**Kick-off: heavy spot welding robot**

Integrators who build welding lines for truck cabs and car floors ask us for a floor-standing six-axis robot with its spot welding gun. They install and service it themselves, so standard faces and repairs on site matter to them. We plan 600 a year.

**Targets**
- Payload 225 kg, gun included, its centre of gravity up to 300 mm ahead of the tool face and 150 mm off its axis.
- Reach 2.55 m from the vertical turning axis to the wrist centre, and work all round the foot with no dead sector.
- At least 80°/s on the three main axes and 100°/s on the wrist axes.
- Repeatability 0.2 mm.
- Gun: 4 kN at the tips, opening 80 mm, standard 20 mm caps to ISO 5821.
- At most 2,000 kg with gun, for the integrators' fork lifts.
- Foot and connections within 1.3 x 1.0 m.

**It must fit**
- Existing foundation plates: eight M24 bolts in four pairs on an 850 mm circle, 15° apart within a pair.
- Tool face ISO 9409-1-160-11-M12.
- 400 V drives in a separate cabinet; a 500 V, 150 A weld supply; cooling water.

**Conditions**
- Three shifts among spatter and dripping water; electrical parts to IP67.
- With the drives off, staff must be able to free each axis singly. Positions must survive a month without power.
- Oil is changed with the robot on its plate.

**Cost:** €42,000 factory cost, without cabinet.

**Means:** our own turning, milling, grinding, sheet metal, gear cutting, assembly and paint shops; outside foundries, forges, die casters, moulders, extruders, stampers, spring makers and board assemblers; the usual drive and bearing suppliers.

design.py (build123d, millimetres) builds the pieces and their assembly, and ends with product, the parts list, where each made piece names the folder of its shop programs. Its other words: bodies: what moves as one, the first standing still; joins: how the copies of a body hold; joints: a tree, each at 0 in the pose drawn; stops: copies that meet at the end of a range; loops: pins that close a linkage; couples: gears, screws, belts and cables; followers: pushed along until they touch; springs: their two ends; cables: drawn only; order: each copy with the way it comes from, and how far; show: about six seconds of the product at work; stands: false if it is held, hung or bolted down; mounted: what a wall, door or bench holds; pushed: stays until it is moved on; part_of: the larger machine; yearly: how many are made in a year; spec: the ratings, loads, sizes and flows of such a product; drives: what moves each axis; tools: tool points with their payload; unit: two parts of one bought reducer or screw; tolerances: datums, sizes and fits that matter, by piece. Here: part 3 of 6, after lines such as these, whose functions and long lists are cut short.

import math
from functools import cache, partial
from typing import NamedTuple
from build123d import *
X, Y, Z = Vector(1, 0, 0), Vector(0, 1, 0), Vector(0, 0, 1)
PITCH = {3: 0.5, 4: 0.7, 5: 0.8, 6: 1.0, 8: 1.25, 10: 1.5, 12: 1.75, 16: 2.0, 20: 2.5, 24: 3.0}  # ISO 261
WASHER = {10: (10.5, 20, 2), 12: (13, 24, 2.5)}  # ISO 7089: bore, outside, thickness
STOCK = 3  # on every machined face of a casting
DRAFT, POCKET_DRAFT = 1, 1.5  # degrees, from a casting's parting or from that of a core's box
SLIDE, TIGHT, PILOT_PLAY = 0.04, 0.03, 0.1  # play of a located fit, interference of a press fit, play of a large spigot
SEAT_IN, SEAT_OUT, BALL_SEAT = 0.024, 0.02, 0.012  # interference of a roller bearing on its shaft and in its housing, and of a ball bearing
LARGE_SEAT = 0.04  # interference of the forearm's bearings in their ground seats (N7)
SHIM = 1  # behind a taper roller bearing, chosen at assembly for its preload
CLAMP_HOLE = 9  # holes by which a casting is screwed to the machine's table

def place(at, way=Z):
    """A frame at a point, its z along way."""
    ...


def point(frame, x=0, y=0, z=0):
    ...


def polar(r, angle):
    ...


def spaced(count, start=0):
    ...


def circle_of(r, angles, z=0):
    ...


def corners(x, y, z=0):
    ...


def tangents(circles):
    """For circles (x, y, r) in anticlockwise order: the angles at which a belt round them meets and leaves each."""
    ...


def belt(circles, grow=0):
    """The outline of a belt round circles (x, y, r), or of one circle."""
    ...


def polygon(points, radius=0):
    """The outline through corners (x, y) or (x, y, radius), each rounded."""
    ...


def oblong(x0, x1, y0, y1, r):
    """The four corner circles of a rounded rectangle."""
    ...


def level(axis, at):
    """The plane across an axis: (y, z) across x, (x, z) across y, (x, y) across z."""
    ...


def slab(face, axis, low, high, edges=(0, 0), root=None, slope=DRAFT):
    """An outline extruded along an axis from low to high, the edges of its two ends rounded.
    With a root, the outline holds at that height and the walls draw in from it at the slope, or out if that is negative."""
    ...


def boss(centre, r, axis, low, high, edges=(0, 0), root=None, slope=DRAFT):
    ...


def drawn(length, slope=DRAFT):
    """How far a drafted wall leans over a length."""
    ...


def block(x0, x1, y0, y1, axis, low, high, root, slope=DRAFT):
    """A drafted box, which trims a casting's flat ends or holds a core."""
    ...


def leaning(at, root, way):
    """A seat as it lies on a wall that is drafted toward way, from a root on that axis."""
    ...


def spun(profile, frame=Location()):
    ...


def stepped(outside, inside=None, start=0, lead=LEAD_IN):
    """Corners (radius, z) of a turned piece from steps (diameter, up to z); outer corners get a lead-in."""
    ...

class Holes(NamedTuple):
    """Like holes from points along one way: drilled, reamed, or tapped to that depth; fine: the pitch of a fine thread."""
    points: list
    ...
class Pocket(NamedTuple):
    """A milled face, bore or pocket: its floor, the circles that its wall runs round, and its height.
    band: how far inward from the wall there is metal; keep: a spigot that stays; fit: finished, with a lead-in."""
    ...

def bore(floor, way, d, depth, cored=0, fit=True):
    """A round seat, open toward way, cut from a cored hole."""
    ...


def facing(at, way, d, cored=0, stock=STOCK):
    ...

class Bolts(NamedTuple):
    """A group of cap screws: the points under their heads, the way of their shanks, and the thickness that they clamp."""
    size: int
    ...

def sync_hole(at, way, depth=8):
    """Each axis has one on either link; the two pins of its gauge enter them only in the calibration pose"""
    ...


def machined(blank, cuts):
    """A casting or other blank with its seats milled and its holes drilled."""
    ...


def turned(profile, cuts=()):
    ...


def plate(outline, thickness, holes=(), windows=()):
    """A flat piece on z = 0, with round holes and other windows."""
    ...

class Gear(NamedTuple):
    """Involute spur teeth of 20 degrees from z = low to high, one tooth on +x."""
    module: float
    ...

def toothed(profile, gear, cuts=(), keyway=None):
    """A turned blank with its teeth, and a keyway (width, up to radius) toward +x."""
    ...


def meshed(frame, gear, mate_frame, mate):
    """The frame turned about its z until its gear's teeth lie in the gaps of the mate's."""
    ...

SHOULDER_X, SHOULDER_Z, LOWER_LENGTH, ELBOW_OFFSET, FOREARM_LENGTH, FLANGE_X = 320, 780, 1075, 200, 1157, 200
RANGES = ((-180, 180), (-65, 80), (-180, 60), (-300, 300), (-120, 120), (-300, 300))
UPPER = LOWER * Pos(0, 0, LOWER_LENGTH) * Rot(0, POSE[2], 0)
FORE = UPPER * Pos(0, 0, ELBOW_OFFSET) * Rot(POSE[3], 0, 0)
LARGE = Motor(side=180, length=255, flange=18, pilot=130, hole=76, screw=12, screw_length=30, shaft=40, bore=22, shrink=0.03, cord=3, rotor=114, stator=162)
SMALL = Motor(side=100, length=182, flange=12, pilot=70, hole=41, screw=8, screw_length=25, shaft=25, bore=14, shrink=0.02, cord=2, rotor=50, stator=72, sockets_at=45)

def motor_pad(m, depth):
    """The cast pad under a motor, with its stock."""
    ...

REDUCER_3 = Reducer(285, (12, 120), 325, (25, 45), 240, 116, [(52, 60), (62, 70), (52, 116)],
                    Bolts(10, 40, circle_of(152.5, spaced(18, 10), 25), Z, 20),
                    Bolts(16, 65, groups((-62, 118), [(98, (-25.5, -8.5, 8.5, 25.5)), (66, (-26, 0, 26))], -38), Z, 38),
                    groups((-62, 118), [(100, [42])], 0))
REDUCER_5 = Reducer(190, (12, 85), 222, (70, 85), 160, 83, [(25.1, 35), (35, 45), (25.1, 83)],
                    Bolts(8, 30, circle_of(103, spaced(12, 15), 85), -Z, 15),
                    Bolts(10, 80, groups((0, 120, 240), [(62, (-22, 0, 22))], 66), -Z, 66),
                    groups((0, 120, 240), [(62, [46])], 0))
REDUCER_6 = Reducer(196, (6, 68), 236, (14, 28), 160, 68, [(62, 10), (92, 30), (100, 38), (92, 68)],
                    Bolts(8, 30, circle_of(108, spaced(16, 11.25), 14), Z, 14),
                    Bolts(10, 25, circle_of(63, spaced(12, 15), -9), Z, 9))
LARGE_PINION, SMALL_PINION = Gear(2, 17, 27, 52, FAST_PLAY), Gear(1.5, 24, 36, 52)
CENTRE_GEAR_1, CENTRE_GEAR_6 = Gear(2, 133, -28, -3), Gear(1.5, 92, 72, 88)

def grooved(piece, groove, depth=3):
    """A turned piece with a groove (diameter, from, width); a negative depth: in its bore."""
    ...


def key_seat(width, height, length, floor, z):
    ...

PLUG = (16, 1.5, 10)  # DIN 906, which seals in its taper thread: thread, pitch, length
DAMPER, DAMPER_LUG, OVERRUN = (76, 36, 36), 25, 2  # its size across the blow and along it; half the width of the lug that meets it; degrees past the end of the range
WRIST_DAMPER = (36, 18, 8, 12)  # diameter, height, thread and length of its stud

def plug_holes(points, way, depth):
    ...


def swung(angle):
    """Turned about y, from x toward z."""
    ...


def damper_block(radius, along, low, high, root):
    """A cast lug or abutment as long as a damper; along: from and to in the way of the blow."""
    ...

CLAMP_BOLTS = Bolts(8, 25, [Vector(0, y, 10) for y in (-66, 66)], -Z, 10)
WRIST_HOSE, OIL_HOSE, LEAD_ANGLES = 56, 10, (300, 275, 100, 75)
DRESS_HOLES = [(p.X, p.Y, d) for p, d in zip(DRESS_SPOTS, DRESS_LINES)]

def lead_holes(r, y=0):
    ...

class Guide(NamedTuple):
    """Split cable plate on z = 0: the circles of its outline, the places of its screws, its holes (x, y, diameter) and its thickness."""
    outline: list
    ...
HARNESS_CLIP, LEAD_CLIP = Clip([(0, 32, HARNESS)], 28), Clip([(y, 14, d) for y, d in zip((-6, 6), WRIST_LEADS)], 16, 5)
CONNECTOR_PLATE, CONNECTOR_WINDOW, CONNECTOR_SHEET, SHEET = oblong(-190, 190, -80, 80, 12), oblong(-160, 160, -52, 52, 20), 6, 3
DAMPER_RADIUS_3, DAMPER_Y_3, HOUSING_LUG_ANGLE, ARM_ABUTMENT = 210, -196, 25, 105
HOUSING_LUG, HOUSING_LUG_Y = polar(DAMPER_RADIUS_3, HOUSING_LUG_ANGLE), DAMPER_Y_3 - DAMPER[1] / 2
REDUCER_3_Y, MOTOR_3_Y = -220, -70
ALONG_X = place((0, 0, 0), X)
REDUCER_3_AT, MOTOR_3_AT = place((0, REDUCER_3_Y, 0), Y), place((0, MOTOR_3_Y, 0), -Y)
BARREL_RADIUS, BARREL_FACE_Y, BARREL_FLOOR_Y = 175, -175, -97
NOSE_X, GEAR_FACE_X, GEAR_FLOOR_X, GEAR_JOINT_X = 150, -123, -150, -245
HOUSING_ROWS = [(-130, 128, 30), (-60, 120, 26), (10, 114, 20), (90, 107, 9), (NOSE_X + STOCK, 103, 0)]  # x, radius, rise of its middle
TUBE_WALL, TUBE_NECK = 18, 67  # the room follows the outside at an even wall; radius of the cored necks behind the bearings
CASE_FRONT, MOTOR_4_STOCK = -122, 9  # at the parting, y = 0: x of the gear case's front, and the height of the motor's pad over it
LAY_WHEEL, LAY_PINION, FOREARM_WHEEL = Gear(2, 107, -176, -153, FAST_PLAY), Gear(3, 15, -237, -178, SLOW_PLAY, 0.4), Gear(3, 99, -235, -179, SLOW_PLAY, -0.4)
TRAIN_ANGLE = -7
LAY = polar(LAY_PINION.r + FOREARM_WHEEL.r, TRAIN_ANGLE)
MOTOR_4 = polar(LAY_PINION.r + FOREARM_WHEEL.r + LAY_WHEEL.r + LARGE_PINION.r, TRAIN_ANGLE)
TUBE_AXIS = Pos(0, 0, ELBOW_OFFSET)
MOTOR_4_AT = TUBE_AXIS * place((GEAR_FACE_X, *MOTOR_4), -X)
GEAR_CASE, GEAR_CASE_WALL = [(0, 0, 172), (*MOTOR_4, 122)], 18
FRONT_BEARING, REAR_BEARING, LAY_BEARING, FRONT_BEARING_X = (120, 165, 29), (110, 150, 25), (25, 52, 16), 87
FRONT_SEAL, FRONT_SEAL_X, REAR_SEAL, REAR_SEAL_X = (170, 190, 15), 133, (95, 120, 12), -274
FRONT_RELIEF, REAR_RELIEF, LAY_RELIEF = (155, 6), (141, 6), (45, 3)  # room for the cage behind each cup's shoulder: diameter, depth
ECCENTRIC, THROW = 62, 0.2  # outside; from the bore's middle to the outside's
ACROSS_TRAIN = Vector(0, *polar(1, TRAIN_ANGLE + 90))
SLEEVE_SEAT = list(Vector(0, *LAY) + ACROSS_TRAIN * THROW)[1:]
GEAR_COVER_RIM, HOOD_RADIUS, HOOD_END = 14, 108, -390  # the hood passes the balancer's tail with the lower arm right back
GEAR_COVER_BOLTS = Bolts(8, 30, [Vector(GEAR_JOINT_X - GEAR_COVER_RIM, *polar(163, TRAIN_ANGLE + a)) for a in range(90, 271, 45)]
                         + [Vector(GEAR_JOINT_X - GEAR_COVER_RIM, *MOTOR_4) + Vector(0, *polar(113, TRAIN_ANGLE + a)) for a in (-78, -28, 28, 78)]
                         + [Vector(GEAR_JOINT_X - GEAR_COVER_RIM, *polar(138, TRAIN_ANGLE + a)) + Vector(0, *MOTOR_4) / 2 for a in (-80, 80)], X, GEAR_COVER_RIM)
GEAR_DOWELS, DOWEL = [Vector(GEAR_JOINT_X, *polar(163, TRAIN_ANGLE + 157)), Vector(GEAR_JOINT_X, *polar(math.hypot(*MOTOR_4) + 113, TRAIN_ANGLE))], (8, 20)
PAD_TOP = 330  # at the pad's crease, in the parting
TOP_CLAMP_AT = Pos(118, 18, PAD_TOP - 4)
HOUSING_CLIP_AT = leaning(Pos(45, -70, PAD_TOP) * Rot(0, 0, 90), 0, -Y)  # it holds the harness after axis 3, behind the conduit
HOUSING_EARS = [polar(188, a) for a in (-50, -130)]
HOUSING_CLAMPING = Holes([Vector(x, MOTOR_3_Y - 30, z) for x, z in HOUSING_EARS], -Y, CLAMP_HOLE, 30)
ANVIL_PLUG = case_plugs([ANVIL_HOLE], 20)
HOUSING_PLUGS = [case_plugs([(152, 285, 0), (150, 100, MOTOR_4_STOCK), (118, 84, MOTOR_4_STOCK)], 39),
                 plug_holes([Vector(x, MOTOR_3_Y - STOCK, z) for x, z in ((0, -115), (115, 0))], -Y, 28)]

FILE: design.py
HOUSING_CUTS = [
    HOUSING_CLAMPING, *HOUSING_PLUGS, ANVIL_PLUG,
    facing((0, BARREL_FACE_Y, 0), -Y, 2 * BARREL_RADIUS - 14, 275), bore((0, BARREL_FLOOR_Y, 0), -Y, REDUCER_3.body, BARREL_FLOOR_Y - BARREL_FACE_Y, 262),
    REDUCER_3.case_bolts.tapped().to(REDUCER_3_AT),
    *[cut.to(MOTOR_3_AT) for cut in LARGE.seat(MOTOR_3_Y - BARREL_FLOOR_Y)], *[cut.to(MOTOR_4_AT) for cut in LARGE.seat(GEAR_FACE_X - GEAR_FLOOR_X, STOCK + 4, margin=10)],
    *[cut.to(TUBE_AXIS) for cut in (
        facing((NOSE_X, 0, 0), X, 212, 154, STOCK + 2), bore((FRONT_SEAL_X, 0, 0), X, FRONT_SEAL[1], NOSE_X - FRONT_SEAL_X, 156),
        bore((FRONT_BEARING_X + FRONT_BEARING[2], 0, 0), X, 178, 18, 156, fit=False), bore((FRONT_BEARING_X, 0, 0), X, FRONT_BEARING[1] - LARGE_SEAT, FRONT_BEARING[2], 132),
        Pocket(place((GEAR_JOINT_X, 0, 0), -X), [(y, -z, r + 3) for y, z, r in GEAR_CASE], STOCK + 0.5, band=26),
        bore((GEAR_FLOOR_X + REAR_BEARING[2], 0, 0), -X, REAR_BEARING[1] - LARGE_SEAT, REAR_BEARING[2], 132),
        bore((FRONT_BEARING_X - FRONT_RELIEF[1], 0, 0), X, *FRONT_RELIEF, 132, fit=False), bore((GEAR_FLOOR_X + REAR_BEARING[2] + REAR_RELIEF[1], 0, 0), -X, *REAR_RELIEF, 132, fit=False),
        bore((GEAR_FLOOR_X + LAY_BEARING[2], *SLEEVE_SEAT), -X, ECCENTRIC, LAY_BEARING[2]), bore((GEAR_FLOOR_X + LAY_BEARING[2] + LAY_RELIEF[1], *LAY), -X, *LAY_RELIEF, fit=False),
        GEAR_COVER_BOLTS.tapped(), Holes(GEAR_DOWELS, X, DOWEL[0], 10, "reamed"))],
    Pocket(TOP_CLAMP_AT, oblong(-32, 32, -84, 84, 11), STOCK + 1.5), CLAMP_BOLTS.tapped().to(TOP_CLAMP_AT), HARNESS_CLIP.bolts().tapped().to(HOUSING_CLIP_AT),
    sync_hole((HOUSING_LUG[0], -122, HOUSING_LUG[1]), -Y), sync_hole((105, 106, ELBOW_OFFSET + 7), -Y),
]


def motor_4_pad():
    """It runs down to the parting, and so also backs the lay shaft's seat."""
    half, reach = LARGE.side / 2 + 8, MOTOR_4[0] + LARGE.side / 2 + 1
    return slab(belt(oblong(GEAR_FLOOR_X - 5, CASE_FRONT + MOTOR_4_STOCK, ELBOW_OFFSET + MOTOR_4[1] - half, ELBOW_OFFSET + MOTOR_4[1] + half, 8)), "y", 0, reach, root=0)


def tube_room(grow=0):
    """The core of the tube, from the gear room to the nose."""
    rows = [(-160, TUBE_NECK, 0), (-116, TUBE_NECK, 0), (-100, 124 - TUBE_WALL, 28), *[(x, r - TUBE_WALL, rise) for x, r, rise in HOUSING_ROWS[1:3]], (58, 110 - TUBE_WALL, 14),
            (74, TUBE_NECK, 0), (FRONT_BEARING_X + STOCK, TUBE_NECK, 0), (FRONT_BEARING_X + STOCK + 1, 79, 0), (NOSE_X + 10, 79, 0)]
    return Solid.make_loft([(level("x", x) * belt([(0, ELBOW_OFFSET + rise, r + grow)])).outer_wire() for x, r, rise in rows], ruled=True)


@cache
def housing_casting():
    barrel_back, lug_back, joint = MOTOR_3_Y - STOCK, -122, GEAR_JOINT_X - STOCK
    with BuildPart() as outside:
        loft([level("x", x + 2 * (x > NOSE_X)) * belt([(0, ELBOW_OFFSET + rise, r)]) for x, r, rise in HOUSING_ROWS])
        add(block(-200, NOSE_X + STOCK + 1.8, 0, 400, "y", -200, 200, 0), mode=Mode.INTERSECT)
    with BuildPart() as casting:
        add(outside.part)
        add(TUBE_AXIS * slab(belt(GEAR_CASE), "x", joint, CASE_FRONT, (0, 22)) & block(-300, CASE_FRONT, -50, 450, "y", -200, 450, 0))
        add(motor_4_pad())
        add(boss((0, 0), BARREL_RADIUS, "y", BARREL_FACE_Y + 1, barrel_back, (4, 22), lug_back))
        add(boss((0, 0), BARREL_RADIUS - 8, "y", BARREL_FACE_Y - STOCK, BARREL_FACE_Y + 5, root=BARREL_FACE_Y + 5))
        add(slab(belt([(-60, 215, 55), (-70, 100, 70), (70, 100, 62), (70, 205, 50)]), "y", -128, MOTOR_3_Y - 6, (25, 0), MOTOR_3_Y - 6))  # the saddle between barrel and tube
        add(MOTOR_3_AT * motor_pad(LARGE, 10))
        add([boss(at, 20, "y", -125, MOTOR_3_Y - 30, (4, 0), MOTOR_3_Y - 30) for at in HOUSING_EARS])
        add(swung(HOUSING_LUG_ANGLE) * slab(belt([(150, 0, 48), (DAMPER_RADIUS_3 + 12, 0, DAMPER_LUG + 6)]), "y", -170, lug_back, (4, 0), lug_back))
        add(swung(HOUSING_LUG_ANGLE) * damper_block(DAMPER_RADIUS_3, (-DAMPER_LUG - 1, DAMPER_LUG + 1), HOUSING_LUG_Y, lug_back, lug_back))
        add([slab(belt(oblong(x0, x1, ELBOW_OFFSET + 50, PAD_TOP, 4)), "y", low, high, root=0) for x0, x1, low, high in ((88, 148, -62, 98), (-8, 96, -87, 0))])  # under clamp and clip
        add(TUBE_AXIS * slab(belt(GEAR_CASE, 1 - GEAR_CASE_WALL), "x", joint, GEAR_FLOOR_X, (0, 3), joint), mode=Mode.SUBTRACT)
        add(tube_room(), mode=Mode.SUBTRACT)
        add(boss((0, 0), REDUCER_3.body / 2 - STOCK, "y", BARREL_FACE_Y - 9, BARREL_FLOOR_Y, (0, 5), BARREL_FACE_Y - 9, POCKET_DRAFT), mode=Mode.SUBTRACT)
        add([at * boss((0, 0), LARGE.pilot / 2 - STOCK - 0.5, "z", -12, 35, root=root, slope=-DRAFT) for at, root in ((MOTOR_3_AT, MOTOR_3_Y - BARREL_FLOOR_Y), (MOTOR_4_AT, -12))], mode=Mode.SUBTRACT)
    return casting.part


def make_arm_housing():
    return machined(housing_casting(), HOUSING_CUTS)


LAY_REAR_X, COVER_PARTING = GEAR_JOINT_X - 2 - LAY_BEARING[2], GEAR_JOINT_X - 1
COVER_PLUGS = plug_holes([Vector(GEAR_JOINT_X - GEAR_COVER_RIM, y, z) for y, z in ((130, 95), (120, -122))], X, 18)
# Before axis 4 a plate in the hood grips the leads of motors 5 and 6; the dress pack's lines slide in it, and so draw slack for the wrist from their loop
HOOD_SCREWS, HOOD_GUIDE_AT = [(34, 66), (-2, 74)], place((-290, 0, 0), -X)
HOOD_GUIDE = Guide([(0, 0, 44), *[(*p, 11) for p in HOOD_SCREWS]], HOOD_SCREWS, [*[(y, -z, d + 1) for y, z, d in DRESS_HOLES], *[(y, -z, d) for y, z, d in lead_holes(32)]], 15)
GEAR_COVER_CUTS = [
    Pocket(place((GEAR_JOINT_X, 0, 0), X), [(y, z, r + 3) for y, z, r in GEAR_CASE], STOCK + 0.5, band=26),
    bore((REAR_SEAL_X, 0, 0), X, REAR_SEAL[1], REAR_SEAL[2], 98),
    bore((LAY_REAR_X - SHIM, *SLEEVE_SEAT), X, ECCENTRIC, LAY_BEARING[2] + SHIM + 1), bore((LAY_REAR_X - SHIM - LAY_RELIEF[1], *LAY), X, *LAY_RELIEF, fit=False),
    GEAR_COVER_BOLTS.clear(), Holes(GEAR_DOWELS, -X, DOWEL[0], GEAR_COVER_RIM + 1, "reamed"), COVER_PLUGS, HOOD_GUIDE.bolts().tapped().to(HOOD_GUIDE_AT),
]


def hood_room():
    return spun([(0, -278), (86, -278, 6), (88, -259, 3), (HOOD_RADIUS - 4, -259, 3), (HOOD_RADIUS - 9, HOOD_END + 9, 31), (0, HOOD_END + 9)], ALONG_X)


@cache
def gear_cover_casting():
    back = GEAR_JOINT_X - GEAR_COVER_RIM
    with BuildPart() as casting:
        add(slab(belt(GEAR_CASE), "x", back, GEAR_JOINT_X + STOCK, (2, 0), COVER_PARTING))
        add(slab(belt(GEAR_CASE, -GEAR_CASE_WALL), "x", COVER_PARTING, GEAR_JOINT_X + 9, root=COVER_PARTING, slope=-POCKET_DRAFT), mode=Mode.SUBTRACT)
        add(boss(LAY, 44, "x", back - 16, back + 2, (8, 0), back + 2))
        add(spun([(0, back + 2), (HOOD_RADIUS + 14, back + 2), (HOOD_RADIUS + 14, back), (HOOD_RADIUS + 6, back, 6), (HOOD_RADIUS, HOOD_END, 40), (0, HOOD_END)], ALONG_X))
        add([spun([(0, -240), (76, -240), (74, -262), (50.5, -262), (50, -278), (0, -278)], ALONG_X), hood_room()], mode=Mode.SUBTRACT)
        add(slab(belt([(0, 0, 58), (25, -110, 66)]), "x", HOOD_END - 5, HOOD_END + 45, root=HOOD_END + 45, slope=-POCKET_DRAFT), mode=Mode.SUBTRACT)  # the dress pack comes in here
        add(HOOD_GUIDE_AT * slab(belt([(*p, 10) for p in HOOD_SCREWS]), "z", -16, 0, root=-16))
    return casting.part


def make_gear_cover():
    return machined(gear_cover_casting(), GEAR_COVER_CUTS)


FOREARM_ROOT, FOREARM_BORE = 152, 76
# Both wheels are shrunk on, and carry their torque by that grip (5,200 and 830 N m); the keys are a reserve. The nut clamps the large one to its shoulder.
WHEEL_SEAT, LAY_SEAT = (105, 0.09), (36, 0.05)  # diameter, interference
WHEEL_KEY, LAY_KEY = (28, 10, 45, 45.6, -204), (10, 8, 22, 13, -164)  # width, height, length, floor of the seat, middle
NUT_THREAD, NUT = (100, 2, -255, -234), (130, 18)
WHEEL_SPACER = stepped([(119, GEAR_FLOOR_X)], [(REAR_BEARING[0], GEAR_FLOOR_X)], FOREARM_WHEEL.high, lead=0.5)  # ground at assembly to the bearings' preload

FOREARM_SHAFT = stepped([(REAR_SEAL[0], NUT_THREAD[2]), (NUT_THREAD[0], -230), (sum(WHEEL_SEAT), FOREARM_WHEEL.high), (REAR_BEARING[0] - PILOT_PLAY, GEAR_FLOOR_X - 1),
                         (REAR_BEARING[0] + SEAT_IN, -120), (116, FRONT_BEARING_X - 2),
                         (FRONT_BEARING[0] + SEAT_IN, FRONT_BEARING_X + FRONT_BEARING[2]), (130, 130), (FRONT_SEAL[0], FOREARM_ROOT), (110 - PILOT_PLAY, FOREARM_ROOT + 5)],
                        [(FOREARM_BORE, FOREARM_ROOT + 5)], -285)
FOREARM_BOLTS = Bolts(10, 45, circle_of(74.5, spaced(14), 130), Z, FOREARM_ROOT - 130)
FOREARM_SHAFT_CUTS = [key_seat(*WHEEL_KEY), FOREARM_BOLTS.clear()]
FOREARM_WHEEL_PROFILE = stepped([(FOREARM_WHEEL.tip, FOREARM_WHEEL.high)], [(WHEEL_SEAT[0], FOREARM_WHEEL.high)], FOREARM_WHEEL.low, lead=0.5)
FOREARM_WHEEL_HOLES = [Holes(circle_of(104, spaced(12, 15), FOREARM_WHEEL.low), Z, 25, FOREARM_WHEEL.high - FOREARM_WHEEL.low + 1)]
LAY_SHAFT = stepped([(LAY_BEARING[0] + SEAT_IN, LAY_REAR_X + LAY_BEARING[2]), (32, LAY_PINION.low), (LAY_PINION.tip, LAY_PINION.high), (39, LAY_WHEEL.low),
                     (sum(LAY_SEAT), LAY_WHEEL.high), (32, GEAR_FLOOR_X), (LAY_BEARING[0] + SEAT_IN, GEAR_FLOOR_X + LAY_BEARING[2])], start=LAY_REAR_X, lead=0.5)
LAY_WHEEL_PROFILE = stepped([(LAY_WHEEL.tip, LAY_WHEEL.high)], [(LAY_SEAT[0], LAY_WHEEL.high)], LAY_WHEEL.low, lead=0.5)
LAY_WHEEL_HOLES = [Holes(circle_of(62, spaced(8, 22.5), LAY_WHEEL.low), Z, 25, 24)]
WHEEL_KEYWAY, LAY_KEYWAY, TILT_KEYWAY = (WHEEL_KEY[0], 55.8), (LAY_KEY[0], 21.3), (6, 12.8)
SLEEVE_FITS = (ECCENTRIC + 2 * TIGHT, LAY_BEARING[1] - SEAT_OUT)  # it must not turn in the aluminium cover when that is warm
SLEEVE_BLANK = stepped([(ECCENTRIC + 2 * THROW, LAY_BEARING[2])], [(LAY_BEARING[1] - 2 * THROW, LAY_BEARING[2])])
SLEEVE_MARK = Holes([Vector((ECCENTRIC + LAY_BEARING[1]) / 4, 0, 0)], Z, 2, 2)
LAY_AT = meshed(UPPER * TUBE_AXIS * place((0, *LAY), X), LAY_PINION, FORE * ALONG_X, FOREARM_WHEEL)


def make_forearm_shaft():  # screwed to the forearm so that it fits the lathe
    return turned(FOREARM_SHAFT, FOREARM_SHAFT_CUTS)


def make_forearm_wheel():
    return toothed(FOREARM_WHEEL_PROFILE, FOREARM_WHEEL, FOREARM_WHEEL_HOLES, WHEEL_KEYWAY)


def make_wheel_spacer():
    return turned(WHEEL_SPACER)


def sleeve_at(x):
    return TUBE_AXIS * place(Vector(x, *LAY) + ACROSS_TRAIN * THROW / 2, X) * Rot(0, 0, TRAIN_ANGLE + 90)


def make_eccentric_sleeve():
    """Turned about z, then ground about two centres; its mark is on the thick side."""
    with BuildPart() as sleeve:
        add(turned(SLEEVE_BLANK, [SLEEVE_MARK]))
        add(boss((THROW / 2, 0), SLEEVE_FITS[0] / 2, "z", -1, LAY_BEARING[2] + 1), mode=Mode.INTERSECT)
        add(boss((-THROW / 2, 0), SLEEVE_FITS[1] / 2, "z", -1, LAY_BEARING[2] + 1), mode=Mode.SUBTRACT)
    return sleeve.part


def make_lay_shaft():
    return toothed(LAY_SHAFT, LAY_PINION, [key_seat(*LAY_KEY)])


def make_lay_wheel():
    return toothed(LAY_WHEEL_PROFILE, LAY_WHEEL, LAY_WHEEL_HOLES, LAY_KEYWAY)


# ---------------------------------------------------------------- forearm and wrist

WRIST_JOINT = -345  # from the wrist centre
FOREARM_END, FOREARM_RADIUS, FOREARM_WALL, HEAD_HALF = FOREARM_LENGTH + WRIST_JOINT, 90, 12, 97
FOREARM_ROWS = [(545, -91, 91, 91, 88), (600, -98, 94, 93, 74), (665, -122, 104, HEAD_HALF, 34), (740, -135, 150, HEAD_HALF, 24),
                (FOREARM_END + 2 * STOCK, -135, 152, HEAD_HALF, 22)]  # x, from y, to y, half height, corner radius
HOSE_HOLE = (-42, 0, 52)
# After axis 4 a plate in the forearm's end grips the four leads. The hose slides in its flared hole, and so finds the length for a wide bend at any tilt
WRIST_GUIDE, HOSE_Y, HOSE_FLARE = (112, 20), -52, 4  # diameter, thickness
WRIST_GUIDE_AT = place((FOREARM_END - WRIST_GUIDE[1], HOSE_HOLE[0], 0), X)
WRIST_GUIDE_HOLES = lead_holes(40, HOSE_Y - HOSE_HOLE[0])
WRIST_BOLTS = Bolts(12, 45, [Vector(WRIST_JOINT + 23, y, z) for y in (-105, -30, 45, 120) for z in (-66, 66)], -X, 23)
WRIST_DOWELS = [Vector(WRIST_JOINT, y, 0) for y in (-115, 125)]
HATCH_AT, HATCH, HATCH_WINDOW = place((730, -4, -HEAD_HALF - 3), -Z), oblong(-58, 58, -92, 92, 14), oblong(-36, 30, -66, 66, 18)
HATCH_BOLTS = Bolts(6, 12, corners(46, 79, SHEET), -Z, SHEET)
TUBE_COVERS, TUBE_COVER_R, TUBE_COVERS_AT = {"Long": (335, 480), "Short": (488, 560)}, 26, place((0, 1 - FOREARM_RADIUS, 0), -Y)  # from x, to x
TUBE_COVER_BOLTS = {which: Bolts(6, 12, [Vector(x, 0, SHEET) for x in (x0 + 9, x1 - 9)], -Z, SHEET) for which, (x0, x1) in TUBE_COVERS.items()}
TUBE_PAD = [(x, 0, TUBE_COVER_R + 2) for x in (TUBE_COVERS["Long"][0] + TUBE_COVER_R, TUBE_COVERS["Short"][1] - TUBE_COVER_R)]
TUBE_WINDOWS = [[(x0 + 32, 0, 14), (x1 - 32, 0, 14)] for x0, x1 in TUBE_COVERS.values()]  # the hose and the leads are drawn in through them
FOREARM_CUTS = [
    facing((FOREARM_ROOT, 0, 0), -X, 2 * FOREARM_RADIUS + 6, 72, STOCK + 2), bore((FOREARM_ROOT + 6, 0, 0), -X, 110, 6, FOREARM_BORE - 4),
    Pocket(place((FOREARM_END, 0, 0), X), oblong(-138, 155, -HEAD_HALF - 3, HEAD_HALF + 3, 20), STOCK + 2.5),
    FOREARM_BOLTS.tapped().to(ALONG_X), WRIST_BOLTS.tapped().to(Pos(FOREARM_LENGTH, 0, 0)),
    Holes(WRIST_DOWELS, -X, DOWEL[0], 10, "reamed").to(Pos(FOREARM_LENGTH, 0, 0)), HATCH_BOLTS.tapped().to(HATCH_AT),
    bore(WRIST_GUIDE_AT.position, X, *WRIST_GUIDE, 2 * HOSE_HOLE[2] - 4), sync_hole((FOREARM_ROOT + 34, FOREARM_RADIUS, 0), -Y),
    Pocket(TUBE_COVERS_AT, [(x, y, r + 2) for x, y, r in TUBE_PAD], STOCK + 2), *[bolts.tapped(15).to(TUBE_COVERS_AT) for bolts in TUBE_COVER_BOLTS.values()],
]


def forearm_section(row, wall=0, at=None):
    """Its flanks are creased in the parting, z = 0."""
    x, y0, y1, half, r = row
    y0, y1, half, r, lean = y0 + wall, y1 - wall, half - wall, r - wall, drawn(half - wall)
    return level("x", at or x) * polygon([(y1, 0, 0), (y1 - lean, half), (y0 + lean, half), (y0, 0, 0), (y0 + lean, -half), (y1 - lean, -half)], r)


def forearm_room(wall=FOREARM_WALL):
    start, r, end = FOREARM_ROWS[0][0], FOREARM_RADIUS - wall, FOREARM_END - 16 - wall
    with BuildPart() as room:
        loft([forearm_section(row, wall) for row in FOREARM_ROWS[:-1]] + [forearm_section(FOREARM_ROWS[-1], wall, end + 1)], ruled=True)
        add(block(start - 5, end, -200, 200, "z", -110, 110, 0), mode=Mode.INTERSECT)
        add(spun([(0, 140), (r - 40, 140), (r - 40, 178), (r - 18, 190), (r, 205), (r, start + 5), (0, start + 5)], ALONG_X))
    return room.part


@cache
def forearm_casting():
    with BuildPart() as casting:
        add(boss((0, 0), FOREARM_RADIUS, "x", FOREARM_ROOT - 2 * STOCK, FOREARM_ROWS[0][0] + 5))
        loft([forearm_section(row) for row in FOREARM_ROWS], ruled=True)
        add(block(FOREARM_ROOT - STOCK - 1.6, FOREARM_END + STOCK + 1.7, -200, 200, "z", -110, 110, 0), mode=Mode.INTERSECT)
        add(HATCH_AT * slab(belt(HATCH, 2), "z", -14, 0, root=-14))
        add(TUBE_COVERS_AT * slab(belt(TUBE_PAD), "z", -9, 9) & block(0, FOREARM_END, TUBE_COVERS_AT.position.Y - STOCK - 0.5, 0, "z", -50, 50, 0))
        add(forearm_room(), mode=Mode.SUBTRACT)
        add([TUBE_COVERS_AT * slab(belt(window), "z", -20, 9) for window in TUBE_WINDOWS], mode=Mode.SUBTRACT)
        add([slab(belt([HOSE_HOLE]), "x", FOREARM_END - 40, FOREARM_END + 9), HATCH_AT * slab(belt(HATCH_WINDOW), "z", -30, 5, root=-30, slope=POCKET_DRAFT)], mode=Mode.SUBTRACT)
    return casting.part


def make_forearm():
    return machined(forearm_casting(), FOREARM_CUTS)


def make_wrist_guide():
    (d, thickness), r = WRIST_GUIDE, WRIST_HOSE / 2 + 1
    with BuildPart() as guide:
        add(plate(belt([(0, 0, d / 2 + 0.05)]), thickness, windows=[belt([(y, z, lead / 2)]) for y, z, lead in WRIST_GUIDE_HOLES]))
        add(spun([(0, 0), (r + HOSE_FLARE, 0), (r, thickness / 2, thickness), (r + HOSE_FLARE, thickness), (0, thickness)], Pos(HOSE_Y - HOSE_HOLE[0], 0)), mode=Mode.SUBTRACT)
    return guide.part


def make_forearm_hatch():
    return plate(belt(HATCH), SHEET, [HATCH_BOLTS.clear()])


def make_tube_cover(which):
    x0, x1 = TUBE_COVERS[which]
    return plate(belt([(x0 + TUBE_COVER_R, 0, TUBE_COVER_R), (x1 - TUBE_COVER_R, 0, TUBE_COVER_R)]), SHEET, [TUBE_COVER_BOLTS[which].clear()])


def make_long_tube_cover():
    return make_tube_cover("Long")


def make_short_tube_cover():
    return make_tube_cover("Short")


IDLER, TILT_WHEEL = Gear(1.5, 124, 0, 16), Gear(1.5, 72, 96, 112)
OUTPUT_5_Y, MOTOR_5_Y, GEAR_FLOOR_Y, GEARS_Y, GEAR_JOINT_Y = 100, 160, 186, 196, 218
IDLER_X = -TILT_WHEEL.r - IDLER.r
MOTOR_5_X = IDLER_X - IDLER.r - SMALL_PINION.r
REDUCER_5_AT, MOTOR_5_AT, IDLER_AT = place((0, OUTPUT_5_Y, 0), Y), place((MOTOR_5_X, MOTOR_5_Y, 0), Y) * Rot(0, 0, -90), place((IDLER_X, GEARS_Y, 0), Y)
CABLE_CHEEK, CABLE_CHEEK_Y = [(0, 0, 150), (-335, 0, 110)], (-192, -150)
GEAR_CHEEK, CHEEK_RIM = [(0, 0, 153), (-272, 0, 114)], 20
HUB_STEPS = [(146, 148), (130, 137), (113, 126)]  # radius, y
FORK_PARTING, CHEEK_ROOT = 174, -160  # the core between the cheeks reaches from one to the other; its own box parts at the hose's hole
PILLAR = oblong(-294, -277, 84, 101, 5)
TILT_BEARING, TILT_SEAL, IDLER_BEARING, TILT_BEARING_Y = (65, 100, 23), (65, 85, 10), (20, 47, 14), -165
TILT_BOSS, TILT_RELIEF = 66, (90, 3)  # radius; room for the cage behind the cup's shoulder: diameter, depth
TILT_SEAL_Y = TILT_BEARING_Y + SHIM + TILT_RELIEF[1]
HEAD_SEAL = (80, 100, 7)  # on the tilt pin's head: with the tilt seal it shuts the bearing in its grease
JOINT_FACE, SCREW_LAND = oblong(-139, 156, -HEAD_HALF - 16, HEAD_HALF + 16, 11), (-128, 143, 54)  # milled faces of the fork's flange; the land's from y, to y and z
TILT_LUG, TILT_LUG_Y = (37, 154), (-139, -106)  # half its angle and its radius; from y, to y
WRIST_SEATS = [swung(-end + side * (TILT_LUG[0] + OVERRUN)) * place((132, -124, side * WRIST_DAMPER[1]), -Z * side) for end, side in zip(RANGES[4], (1, -1))]
WRIST_ABUTMENT = [point(at, x) for at, xs in zip(WRIST_SEATS, ((-24, 24), (24, -24))) for x in xs]
WRIST_DAMPERS_AT = [leaning(at, CABLE_CHEEK_Y[1] - 5, Y) for at in WRIST_SEATS]
SYNC_ANGLE_5 = 76
CHEEK_WALL = 13
CHEEK_CLIP_AT = place((-150, CABLE_CHEEK_Y[1] - CHEEK_WALL, 0), -Y)  # it holds the leads of motor 6 before axis 5


def rim_points(circles, inset, at, front, rear):
    """Points round a cheek's rim on y = at: at angles about its front and rear ends, and two on each flank."""
    (x0, _, r0), (x1, _, r1) = circles
    flank = tangents(circles)[0][1] % 360
    spots = [Vector(polar(r0 - inset, a)) + X * x0 for a in front] + [Vector(polar(r1 - inset, a)) + X * x1 for a in rear]
    spots += [Vector(polar(r0 + (r1 - r0) * t - inset, s * flank)) + X * (x0 + (x1 - x0) * t) for t in (1 / 3, 2 / 3) for s in (-1, 1)]
    return [Vector(p.X, at, p.Y) for p in spots]


CABLE_COVER_BOLTS = Bolts(6, 20, rim_points(CABLE_CHEEK, 11, CABLE_CHEEK_Y[0] - 8, (-90, -54, -18, 18, 54, 90), (100, 153, 207, 260)), Y, 8)
CHEEK_SHEET = 6
CHEEK_COVER_AT = place((0, GEAR_JOINT_Y, 0), Y)
CHEEK_COVER_BOLTS = Bolts(6, 16, rim_points(GEAR_CHEEK, 10, GEAR_JOINT_Y + CHEEK_SHEET, (-90, -54, -18, 18, 54, 90), (100, 153, 207, 260)), -Y, CHEEK_SHEET)
FORK_PLUGS = plug_holes([Vector(-170, MOTOR_5_Y + 1, z) for z in (-86, 86)], Y, 29)
FORK_CLAMPING = Holes([Vector(p.X, CABLE_CHEEK_Y[1], p.Z) for p in FORK_PLUGS.points], -Y, CLAMP_HOLE, 16)
FORK_CUTS = [
    FORK_CLAMPING, FORK_PLUGS, LEAD_CLIP.bolts().tapped(CHEEK_WALL + 2).to(CHEEK_CLIP_AT),
    Pocket(place((0, GEAR_JOINT_Y, 0), Y), [(x, z, r + 3) for x, z, r in GEAR_CHEEK], STOCK + 0.5, band=CHEEK_RIM + 8),
    bore(point(REDUCER_5_AT, z=REDUCER_5.rim[0]), Y, REDUCER_5.flange + 4, GEAR_FLOOR_Y - OUTPUT_5_Y - REDUCER_5.rim[0] + 0.5, 180, fit=False),
    bore((0, HUB_STEPS[-1][1] - 1, 0), Y, REDUCER_5.body, OUTPUT_5_Y + REDUCER_5.rim[0] - HUB_STEPS[-1][1] + 1, 181),
    REDUCER_5.case_bolts.tapped().to(REDUCER_5_AT), Holes([Vector(IDLER_X, GEAR_FLOOR_Y, 0)], -Y, 20, 17, "reamed"),
    Pocket(place((0, CABLE_CHEEK_Y[0], 0), -Y), [(x, z, r + 3) for x, z, r in CABLE_CHEEK], STOCK + 0.5, band=CHEEK_RIM + 8, keep=2 * TILT_BOSS + 2),
    Pocket(place((WRIST_JOINT, 0, 0), -X), JOINT_FACE, STOCK + 4),
    *[Pocket(place((WRIST_JOINT + WRIST_BOLTS.grip + 11, 0, side * SCREW_LAND[2]), Z * side), [(0, side * y, 11) for y in SCREW_LAND[:2]], HEAD_HALF - SCREW_LAND[2] + 4) for side in (1, -1)],
    *[Holes([Vector()], -Z, WRIST_DAMPER[2], WRIST_DAMPER[3] + 3, "tapped").to(at) for at in WRIST_DAMPERS_AT],
    sync_hole((CABLE_CHEEK[0][2], -172, 0), -X).to(swung(SYNC_ANGLE_5)),
    bore((0, TILT_BEARING_Y + SHIM, 0), -Y, TILT_BEARING[1] - SEAT_OUT, TILT_BEARING[2] + SHIM + HEAD_SEAL[2], 76), bore((0, TILT_SEAL_Y, 0), -Y, *TILT_RELIEF, 76, fit=False),
    bore((0, CABLE_CHEEK_Y[1] + 1, 0), -Y, TILT_SEAL[1], CABLE_CHEEK_Y[1] + 1 - TILT_SEAL_Y, 76),
    *[cut.to(MOTOR_5_AT) for cut in SMALL.seat(GEAR_FLOOR_Y - MOTOR_5_Y)],
    CABLE_COVER_BOLTS.tapped(), CHEEK_COVER_BOLTS.tapped(), WRIST_BOLTS.clear(), Holes(WRIST_DOWELS, X, DOWEL[0], 24, "reamed"),
]


@cache
def fork_casting():
    (outer, inner), waist = CABLE_CHEEK_Y, HOSE_HOLE[0]
    with BuildPart() as casting:
        add(slab(belt(CABLE_CHEEK), "y", outer - STOCK, inner, (0, 9), CHEEK_ROOT))
        add(slab(belt(CABLE_CHEEK, -CHEEK_RIM), "y", outer - STOCK, inner - CHEEK_WALL, (0, 4), outer - STOCK, POCKET_DRAFT), mode=Mode.SUBTRACT)
        add(boss((0, 0), TILT_BOSS, "y", TILT_BEARING_Y - TILT_BEARING[2] - HEAD_SEAL[2], inner - 5, (4, 0), inner - 5))
        add(slab(polygon([(p.X, p.Z) for p in WRIST_ABUTMENT], 4), "y", inner - 5, -104, root=inner - 5))
        add(slab(belt(GEAR_CHEEK), "y", MOTOR_5_Y + 1, GEAR_JOINT_Y + STOCK, (12, 0), FORK_PARTING))
        add([boss((0, 0), r, "y", y, MOTOR_5_Y + 10, (5, 0), MOTOR_5_Y + 10) for r, y in HUB_STEPS])
        add(MOTOR_5_AT * motor_pad(SMALL, 5))
        add(slab(belt(oblong(WRIST_JOINT - STOCK, WRIST_JOINT + WRIST_BOLTS.grip + STOCK, -HEAD_HALF, HEAD_HALF, 6)), "y", inner - 8, FORK_PARTING - 1, root=waist, slope=-DRAFT))
        add(slab(belt(oblong(WRIST_JOINT + WRIST_BOLTS.grip - 2, WRIST_JOINT + 40, -SCREW_LAND[2], SCREW_LAND[2], 4)), "y", inner, MOTOR_5_Y + 1, root=waist), mode=Mode.SUBTRACT)
        add([slab(belt([(x, side * z, r) for x, z, r in PILLAR][::side]), "y", inner - 8, MOTOR_5_Y + 10, root=waist, slope=-DRAFT) for side in (1, -1)])
        add(slab(belt(GEAR_CHEEK, -CHEEK_RIM), "y", GEAR_FLOOR_Y, GEAR_JOINT_Y + 9, (4, 0), GEAR_JOINT_Y + 9, POCKET_DRAFT), mode=Mode.SUBTRACT)
        holes = [(belt([(0, 0, REDUCER_5.body / 2 - STOCK - 1)]), 100, 200, FORK_PARTING), (belt([(MOTOR_5_X, 0, SMALL.pilot / 2 - STOCK)]), 150, 195, FORK_PARTING),
                 (belt([(0, 0, TILT_SEAL[1] / 2 - STOCK - 0.5)]), -200, -140, CHEEK_ROOT), (belt(oblong(MOTOR_5_X - 63, MOTOR_5_X + 68, -68, 68, 29)), -170, inner + 1, CHEEK_ROOT)]
        add([slab(face, "y", low, high, root=root, slope=-POCKET_DRAFT) for face, low, high, root in holes], mode=Mode.SUBTRACT)
        add(slab(belt([HOSE_HOLE]), "x", WRIST_JOINT - 10, WRIST_JOINT + 33), mode=Mode.SUBTRACT)
    return casting.part


def make_fork():
    return machined(fork_casting(), FORK_CUTS)


DOME = [(-STOCK, 0), (9, 0.5), (20, 10), (30, 34), (36, 70)]  # height over the joint, inset of the outline
DOME_ROOM = [(-STOCK - 1, CHEEK_RIM), (12, CHEEK_RIM + 3), (23, 40), (29, 72)]
CABLE_COVER_CUTS = [Pocket(place((0, CABLE_CHEEK_Y[0], 0), Y), [(x, z, r + 3) for x, z, r in CABLE_CHEEK], STOCK + 0.5, band=CHEEK_RIM + 8),
                    *CABLE_COVER_BOLTS.seats(22), CABLE_COVER_BOLTS.clear()]


def cable_cover_room():
    return Solid.make_loft([(level("y", CABLE_CHEEK_Y[0] - high) * belt(CABLE_CHEEK, -inset)).outer_wire() for high, inset in DOME_ROOM], ruled=True)


@cache
def cable_cover_casting():
    with BuildPart() as casting:
        loft([level("y", CABLE_CHEEK_Y[0] - high) * belt(CABLE_CHEEK, -inset) for high, inset in DOME], ruled=True)
        add(cable_cover_room(), mode=Mode.SUBTRACT)
    return casting.part


def make_cable_cover():
    return machined(cable_cover_casting(), CABLE_COVER_CUTS)


def make_cheek_cover():
    return plate(belt(GEAR_CHEEK, -1), CHEEK_SHEET, [CHEEK_COVER_BOLTS.clear().to(CHEEK_COVER_AT.inverse())])


IDLER_PROFILE = stepped([(IDLER.tip, IDLER.high), (62, 20.5)], [(40, 2), (IDLER_BEARING[1] - BALL_SEAT, 20.5)], lead=0.5)
IDLER_GROOVE, AXLE_GROOVE = (49.5, 2 + IDLER_BEARING[2], 1.85), (19, 2 + IDLER_BEARING[2], 1.3)  # DIN 472 and DIN 471: diameter, from, width
IDLER_HOLES = [Holes(circle_of(58, spaced(6)), Z, 25, 17)]
IDLER_AXLE = stepped([(20 + TIGHT, GEAR_FLOOR_Y - GEARS_Y), (26, 2), (IDLER_BEARING[0] + BALL_SEAT, GEAR_JOINT_Y - GEARS_Y - 0.3)], start=GEAR_FLOOR_Y - GEARS_Y - 16, lead=0.5)
TILT_WHEEL_PROFILE = stepped([(TILT_WHEEL.tip, TILT_WHEEL.high)], [(20, TILT_WHEEL.high)], TILT_WHEEL.low, lead=0.5)


def make_idler():
    return grooved(toothed(IDLER_PROFILE, IDLER, IDLER_HOLES), IDLER_GROOVE, -3)


def make_idler_axle():
    return grooved(turned(IDLER_AXLE), AXLE_GROOVE)


def make_tilt_wheel():
    return toothed(TILT_WHEEL_PROFILE, TILT_WHEEL, keyway=TILT_KEYWAY)


TILT_RADIUS, MOTOR_6_X, GEAR_FLOOR_6, TILT_FACE_X, OUTPUT_6_X, TILT_EAR_Y = 119.5, 56, 88, 152, 180, -140
REDUCER_6_AT = place((OUTPUT_6_X, 0, 0), -X)
MOTOR_6_AT = place((MOTOR_6_X, *polar(SMALL_PINION.r + CENTRE_GEAR_6.r, 83)), X)  # off the middle, so that the hose swings past it
YOKE = [(0, 0, 90), (76, 0, 72)]
THROAT = [(-130, -114), (-12, -114, 30), (MOTOR_6_X - STOCK - 2, -70, 10), (MOTOR_6_X - STOCK - 2, 66, 4), (38, 76, 10), (-130, 76)]
SLEEVE_SEAL, SLEEVE_SEAL_X = (70, 85, 8), 78
TILT_PIN_AT = place((0, TILT_BEARING_Y - TILT_BEARING[2], 0), Y)
TILT_PIN_LENGTH = TILT_EAR_Y + 6 - TILT_BEARING_Y + TILT_BEARING[2]
TILT_PIN = stepped([(HEAD_SEAL[0], 0), (TILT_BEARING[0] + SEAT_IN, TILT_PIN_LENGTH)], [(26, TILT_PIN_LENGTH)], -10)
TILT_PIN_BOLTS = Bolts(8, 70, circle_of(24, spaced(4, 45), -1), Z, TILT_PIN_LENGTH + 1)
TILT_PIN_CUTS = [*TILT_PIN_BOLTS.seats(9.5), TILT_PIN_BOLTS.clear()]  # the heads lie sunk, under the leads of motor 6
TILT_PLUG = plug_holes([Vector(MOTOR_6_X - STOCK - 1, 38, -50)], X, 42)
# A drift backs the input shaft of reducer 5 through the ear while the wheel is pressed on; the hole is then plugged from the throat
DRIFT_HOLE, DRIFT_PLUG = plug_holes([Vector(0, OUTPUT_5_Y, 0)], -Y, 29), plug_holes([Vector(0, THROAT[-1][1] + 1, 0)], Y, PLUG[2])
TILT_CLIP_AT = Rot(38, 0, 0) * Pos(92, 0, TILT_RADIUS - 1) * Rot(0, 0, 90)  # on a flat; it holds the leads of motor 6 after axis 5
TRUMPET = [(50, MOTOR_6_X - STOCK - 2), (36.5, 66, 22), (36.5, GEAR_FLOOR_6 + STOCK)]  # the flared mouth over which the hose bends: radius, x
TILT_CUTS = [
    facing((TILT_FACE_X, 0, 0), X, 2 * TILT_RADIUS + 6, 186, STOCK + 2.5), bore((110, 0, 0), X, REDUCER_6.body, TILT_FACE_X - 110, 138),
    bore((GEAR_FLOOR_6, 0, 0), X, CENTRE_GEAR_6.tip + 7, 110 - GEAR_FLOOR_6, 70, fit=False), bore((111, MOTOR_6_AT.position.Y, MOTOR_6_AT.position.Z), -X, 46, 111 - GEAR_FLOOR_6, fit=False), TILT_PLUG, DRIFT_HOLE,
    bore((SLEEVE_SEAL_X, 0, 0), X, SLEEVE_SEAL[1], GEAR_FLOOR_6 - SLEEVE_SEAL_X, 70), REDUCER_6.case_bolts.tapped().to(REDUCER_6_AT),
    *[cut.to(MOTOR_6_AT) for cut in SMALL.seat(GEAR_FLOOR_6 - MOTOR_6_X, STOCK + 2, cored=False)],
    facing((0, OUTPUT_5_Y + 5, 0), Y, 226, stock=STOCK + 2), bore(REDUCER_5_AT.position, Y, REDUCER_5.carrier, 5), REDUCER_5.output_bolts.tapped().to(REDUCER_5_AT),
    bore((0, TILT_EAR_Y + 6, 0), -Y, TILT_BEARING[0] + SEAT_IN + SLIDE, 6), TILT_PIN_BOLTS.tapped().to(TILT_PIN_AT),
    *REDUCER_5.dowel_slots(REDUCER_5_AT), sync_hole((YOKE[0][2], -122, 0), -X).to(swung(SYNC_ANGLE_5 + 14)), sync_hole((108, 0, -TILT_RADIUS), Z),
    LEAD_CLIP.bolts().tapped().to(TILT_CLIP_AT), Holes([Vector(0, TILT_EAR_Y + 6, 0)], Y, 25, 48),  # the cables of motor 6 come through the pin
]


def tilt_room(grow=0):
    return spun([(0, 40), *[(r + grow, *rest) for r, *rest in [(TRUMPET[0][0], 40), *TRUMPET, (71, GEAR_FLOOR_6 + STOCK + 1), (71, 113), (95, 114), (95, 165)]], (0, 165)], ALONG_X)


@cache
def tilt_casting():
    """Parted in z = 0."""
    rear, front, inner, pad = MOTOR_6_X - STOCK, TILT_FACE_X + STOCK, OUTPUT_5_Y + 5 + STOCK + 1.6, MOTOR_6_AT.position
    lug = [polar(r, side * TILT_LUG[0]) for r, side in ((50, -1), (TILT_LUG[1], -1), (TILT_LUG[1], 1), (50, 1))]
    with BuildPart() as casting:
        add(boss((0, 0), TILT_RADIUS, "x", rear - 2, front + 5, (10, 0)) & block(rear - 1, front + drawn(TILT_RADIUS), -130, 130, "z", -130, 130, 0))
        add(slab(belt(YOKE), "y", TILT_EAR_Y, inner, (14, 0)) & block(-100, 160, TILT_EAR_Y, inner, "z", -100, 100, 0))
        add(slab(polygon([*lug[:2], (lug[1][0] + 2, 0, 0), *lug[2:]], 5), "y", *TILT_LUG_Y) & block(0, 160, *TILT_LUG_Y, "z", -100, 100, 0))
        add(slab(polygon(THROAT), "z", -100, 100, root=0, slope=-DRAFT), mode=Mode.SUBTRACT)
        add(slab(belt(oblong(rear - 2.4, 114, pad.Y - SMALL.side / 2 - 3, pad.Y + SMALL.side / 2 + 3, 6)), "z", 0, pad.Z + SMALL.side / 2 + 1, (0, 3), 0))
        add([block(-130, 116, inner, 130, "z", -100, 100, 0, -DRAFT), TILT_CLIP_AT * slab(belt(oblong(-20, 20, -80, 50, 2)), "z", 0, 5)], mode=Mode.SUBTRACT)
        add(tilt_room(), mode=Mode.SUBTRACT)
    return casting.part


def make_tilt_housing():
    return machined(tilt_casting(), TILT_CUTS)


def make_tilt_pin():
    return turned(TILT_PIN, TILT_PIN_CUTS)


# ISO 9409-1-160-11-M12 with a 100 H7 centring bore and a 12 H7 dowel hole; z = 0 is the tool face
OUTPUT_6_AT = Pos(-FLANGE_X, 0, 0) * REDUCER_6_AT
TOOL_FLANGE = stepped([(200, 0)], [(REDUCER_6.carrier, OUTPUT_6_X - FLANGE_X), (62, -7), (100, 0)], OUTPUT_6_X - FLANGE_X - 4)
TOOL_FLANGE_BOLTS = REDUCER_6.output_bolts.to(ALONG_X.inverse() * OUTPUT_6_AT)
TOOL_GRIP = 22  # the adapter's floor and a washer: the screws end clear of the reducer's output
TOOL_BOLTS = Bolts(12, 40, circle_of(80, [a for a in spaced(12) if a % 90], TOOL_GRIP), -Z, TOOL_GRIP)
ADAPTER_FLOOR = TOOL_BOLTS.under(WASHER[12][2])
TOOL_DOWEL = (Vector(polar(80, 0)), 12, 24)
TOOL_FLANGE_CUTS = [*TOOL_FLANGE_BOLTS.seats(11.5), TOOL_FLANGE_BOLTS.clear(), Holes(circle_of(80, spaced(12)[1:]), -Z, TOOL_BOLTS.size, 27, "tapped"),
                    Holes([TOOL_DOWEL[0]], -Z, TOOL_DOWEL[1], 12, "reamed"), sync_hole((100, 0, -10), -X).to(Rot(0, 0, -105))]


def make_tool_flange():
    return turned(TOOL_FLANGE, TOOL_FLANGE_CUTS)


# ---------------------------------------------------------------- spot welding gun, in the tool's frame

ADAPTER, ADAPTER_HEIGHT = oblong(-136, 130, -102, 102, 22), 95
ADAPTER_ROOM = oblong(-108, 104, -92, 92, 14)
GUN_BASE, GUN_BASE_THICKNESS = oblong(-400, 135, -100, 100, 15), 20
GUN_BASE_AT = Pos(ADAPTER_HEIGHT, 0, 0) * ALONG_X
GUN_BOLTS = Bolts(12, 45, [Vector(y, z, GUN_BASE_THICKNESS + WASHER[12][2]) for y in (-121, 116) for z in (-83, 83)], -Z, GUN_BASE_THICKNESS + WASHER[12][2])
GUN_DOWELS = [Vector(ADAPTER_HEIGHT, -121, 58), Vector(ADAPTER_HEIGHT, 116, -58)]
JUNCTION, JUNCTION_FLANGE = (86, 130, 45), (60, 164)
JUNCTION_AT = leaning(place((48, -18, -102), -Z), ADAPTER_HEIGHT + STOCK, -X)
JUNCTION_BOLTS = Bolts(6, 16, corners(20, 74, 6), -Z, 6)
# The weld cores end in a socket in the adapter's wall; the plug of the transformer's lead is taken off it from outside
WELD_SOCKET, WELD_SOCKET_AT, WELD_THREAD = (42, 28, 60), place((60, 127, -40), Y), (40, 1.5, 9, 28)  # body, its length, flange; diameter, pitch, from, to
WELD_SOCKET_BOLTS = Bolts(4, 12, circle_of(26, spaced(4, 45), 4), -Z, 4)
WELD_PLUG, WELD_PLUG_AT = (50, 99, 34, 70), WELD_SOCKET_AT * Rot(0, 0, -35)  # diameter, length; its outlet's diameter and height
HOSE_WINDOW = oblong(30, 80, -45, 45, 20)
STRAIN_RELIEF, STRAIN_RELIEF_AT = Guide([(0, -47, 12), (0, 0, 40), (0, 47, 12), (0, 0, 40)], [(0, -47), (0, 47)], DRESS_HOLES, 10), Pos(ADAPTER_FLOOR.grip, 0, 0) * ALONG_X
ADAPTER_CUTS = [
    Pocket(place((0, 0, 0), -X), [(0, 0, 108)], 9, keep=100 - PILOT_PLAY, fit=True), facing((-6, 0, 0), -X, 104, 60),
    Pocket(place((ADAPTER_HEIGHT, 0, 0), X), [(y, z, r + 3) for y, z, r in ADAPTER], STOCK + 0.5, band=36),
    *[facing(p, Z, WASHER[12][1] + 3).to(ALONG_X) for p in ADAPTER_FLOOR.heads], ADAPTER_FLOOR.clear().to(ALONG_X),
    Holes(GUN_DOWELS, -X, DOWEL[0], DOWEL[1] / 2, "reamed"), Holes([TOOL_DOWEL[0]], Z, TOOL_DOWEL[1], 24, "reamed").to(ALONG_X),
    GUN_BOLTS.tapped().to(GUN_BASE_AT), JUNCTION_BOLTS.tapped(15).to(JUNCTION_AT),
    *[cut.to(WELD_SOCKET_AT) for cut in (facing((0, 0, 0), Z, WELD_SOCKET[2] + 4), bore((0, 0, -WELD_SOCKET[1]), Z, *WELD_SOCKET[:2], fit=False), WELD_SOCKET_BOLTS.tapped())],
    facing(STRAIN_RELIEF_AT.position, X, 124, 60), STRAIN_RELIEF.bolts().tapped().to(STRAIN_RELIEF_AT),
]


@cache
def adapter_casting():
    floor, top = ADAPTER_FLOOR.grip + STOCK, ADAPTER_HEIGHT + STOCK
    with BuildPart() as casting:
        add(slab(belt(ADAPTER), "x", 1, top, (5, 0), top))
        add([boss((0, 0), 100, "x", -STOCK, 5, root=-STOCK, slope=-POCKET_DRAFT), boss((0, 0), 50 + STOCK, "x", -6 - STOCK, 0, root=-6 - STOCK, slope=-POCKET_DRAFT)])
        add([slab(belt(ADAPTER_ROOM, -2), "x", floor, top + 9, (4, 0), floor, -POCKET_DRAFT), boss((0, 0), 33, "x", -20, floor, root=floor, slope=-POCKET_DRAFT),
             slab(belt(HOSE_WINDOW), "y", -150, -100, root=-100, slope=-POCKET_DRAFT)], mode=Mode.SUBTRACT)
    return casting.part


def make_tool_adapter():
    return machined(adapter_casting(), ADAPTER_CUTS)


GUN_GAP, GUN_SHEET, GUN_BACK = 100, 20, ADAPTER_HEIGHT + GUN_BASE_THICKNESS
GUN_SIDE = GUN_GAP / 2 + GUN_SHEET
GUN_CHEEK = [(GUN_BACK, -385), (200, -386, 20), (320, -407, 16), (336, -272, 16), (318, -250, 16), (340, -125, 60), (391, 2, 16), (395, 28, 14), (361, 46, 16),
             (380, 160, 16), (488, 142, 8), (501, 218, 8), (283, 230, 12), (292, 135, 25), (GUN_BACK, 132)]
# The spine is milled out from both faces to a web, and a window shows the shunt
CHEEK_RELIEFS = [[(332, 28, 15), (340, 166, 19)], [(290, -238, 12), (310, -122, 13)]]
CHEEK_WINDOW, RELIEF_DEPTH, GUN_CHAMFER = [(326, -76, 14), (343, -24, 19)], 6, 2
GUN_CHEEKS_AT = [Pos(0, 0, -GUN_SIDE), Pos(0, 0, GUN_GAP / 2)]
GUN_AXIS = Pos(436, 180, 0) * Rot(0, 0, -10)  # on the foot, at the fixed electrode; the ram comes from -y
GUN_OPEN, GUN_STROKE, TIP_Y, HOLDER_Y = 15, 90, -50, (-405, -350)
GUN_RESERVE = 20  # the ram's travel past the touch of new caps, for their dressing and the give of the frame
BACK_BOLTS = Bolts(8, 35, [Vector(ADAPTER_HEIGHT, y, side * (GUN_SIDE - GUN_SHEET / 2)) for y in (-370, -280, -170, -70, 50) for side in (-1, 1)], X, GUN_BASE_THICKNESS)


def through_cheeks(points):
    return [Bolts(10, 35, [Vector(p) + Z * side * GUN_SIDE for p in points], -Z * side, GUN_SHEET) for side in (-1, 1)]


TRANSFORMER = [(GUN_BACK + 6, -190), (310, -190), (310, -110), (218, -110), (218, 40, 50), (310, 56), (310, 128), (GUN_BACK + 6, 128)]  # the shunt rolls in its bay
TRANSFORMER_BOLTS = through_cheeks([(150, -25), (150, 85), (296, 92)])
ACTUATOR_BOLTS = through_cheeks([point(GUN_AXIS, x, y) for x, y in ((-135, -540), (-135, -580), (-95, -580), (-45, -580))])
ACTUATOR_DOWELS = [[point(GUN_AXIS, x, y, side * GUN_GAP / 2) for x, y in ((-120, -495), (-70, -575))] for side in (-1, 1)]  # they keep the tips in line
CHEEK_BOLTS = [*TRANSFORMER_BOLTS, *ACTUATOR_BOLTS]
# The foot carries the weld current, and lies aslant to the ram. Spacers insulate it from the cheeks, and flanged bushes, which also locate it, from its screws
FOOT_SLANT = 7
FOOT_AT = GUN_AXIS * Rot(0, 0, FOOT_SLANT)

BUSH, BUSH_FLANGE, BUSH_SEAT = (10.2, 14, 24), 3, 5  # bore, outside and flange; the flange's thickness; depth in the foot
FOOT_HALF, FOOT_SCREWS = 25, [Vector(-135, 15), Vector(-32, 15), Vector(26, 24)]
INSULATOR = GUN_GAP / 2 - FOOT_HALF
INSULATOR_PLATE, INSULATOR_HOLES = (-150, 40, 2, 42), [Holes(FOOT_SCREWS, Z, BUSH[1] + 0.5, INSULATOR + 1)]
FOOT_HEADS = GUN_SIDE + BUSH_FLANGE + WASHER[10][2]
FOOT_BOLTS = [Bolts(10, 70, [p + Z * side * FOOT_HEADS for p in FOOT_SCREWS], -Z * side, FOOT_HEADS - FOOT_HALF + BUSH_SEAT) for side in (-1, 1)]
# Shanks (ISO 1089, A 20) and caps (ISO 5821) sit in tapers of 1 : 10, which seal, carry the current and let go at a twist
ELECTRODE_D, ELECTRODE_BORE, TAPER = 20, 10.5, 0.1
SHANK, CAP, CAP_ROOM = (19, 25), (15, 10, 22), 11.5  # diameter at the socket's mouth, length in it; the cap's: the same, and its whole length; depth of its hollow
ELECTRODE_SOCKET, SOCKET_CORNER = 34, 1
COOLING_TUBE, TUBE_COLLAR = (7, 8, 7), (10, 1.5)  # bore, outside, length in its seat; diameter, height
TERMINAL = (32, 14, 10, 15)  # diameter, height, thread and its length
SHUNT_PACK, SHUNT_PITCH = 10, 10.5  # six packs of copper foil in two layers, which roll with the stroke
SHUNT_SPOTS = [Vector(across, layer) * SHUNT_PITCH for layer in (-0.5, 0.5) for across in (-1, 0, 1)]


def threads_at(places, size, length):
    return [Holes([Vector()], -Z, size, length + 2 * PITCH[size], "tapped").to(at) for at in places]


def socket_section():
    mouth, floor = (SHANK[0] + TAPER) / 2, (SHANK[0] - TAPER * ELECTRODE_SOCKET) / 2
    return [(0, 1), (0, -ELECTRODE_SOCKET), (floor, -ELECTRODE_SOCKET, SOCKET_CORNER), (mouth, 1)]


def tube_seat(at, depth):
    return Holes([Vector(0, 0, -ELECTRODE_SOCKET)], -Z, COOLING_TUBE[1], depth - ELECTRODE_SOCKET, "reamed").to(at)


# All the water comes in under an electrode's socket, runs up the cooling tube to the cap and back round it, and leaves above the socket's floor
WATER_OUT, WATER_IN = 29, (53, 45.5)  # depths under the socket's mouth; in the foot and in the holder
GUN_FOOT, WATER_DRILLS = (-168, 80, 2, 98), (110, 63)  # the bar, from x, to x, from y, to y; length of the wide and of the narrow stretch of its water holes
FOOT_SHOULDER, FOOT_KEEL = (40, 76), (68, 32)  # the corner from which its lip juts out; y from which it is thinner, and its thickness there
FOOT_SOCKET_AT, HOLDER_SOCKET_AT = Rot(0, 0, -FOOT_SLANT) * place((0, 0, 0), -Y), place((0, HOLDER_Y[1], 0), Y)
FOOT_PORTS_AT, FOOT_TERMINAL_AT = [place((GUN_FOOT[0], y, 0), -X) for y in (WATER_IN[0], WATER_OUT)], place((GUN_FOOT[0], 82, 0), -X)
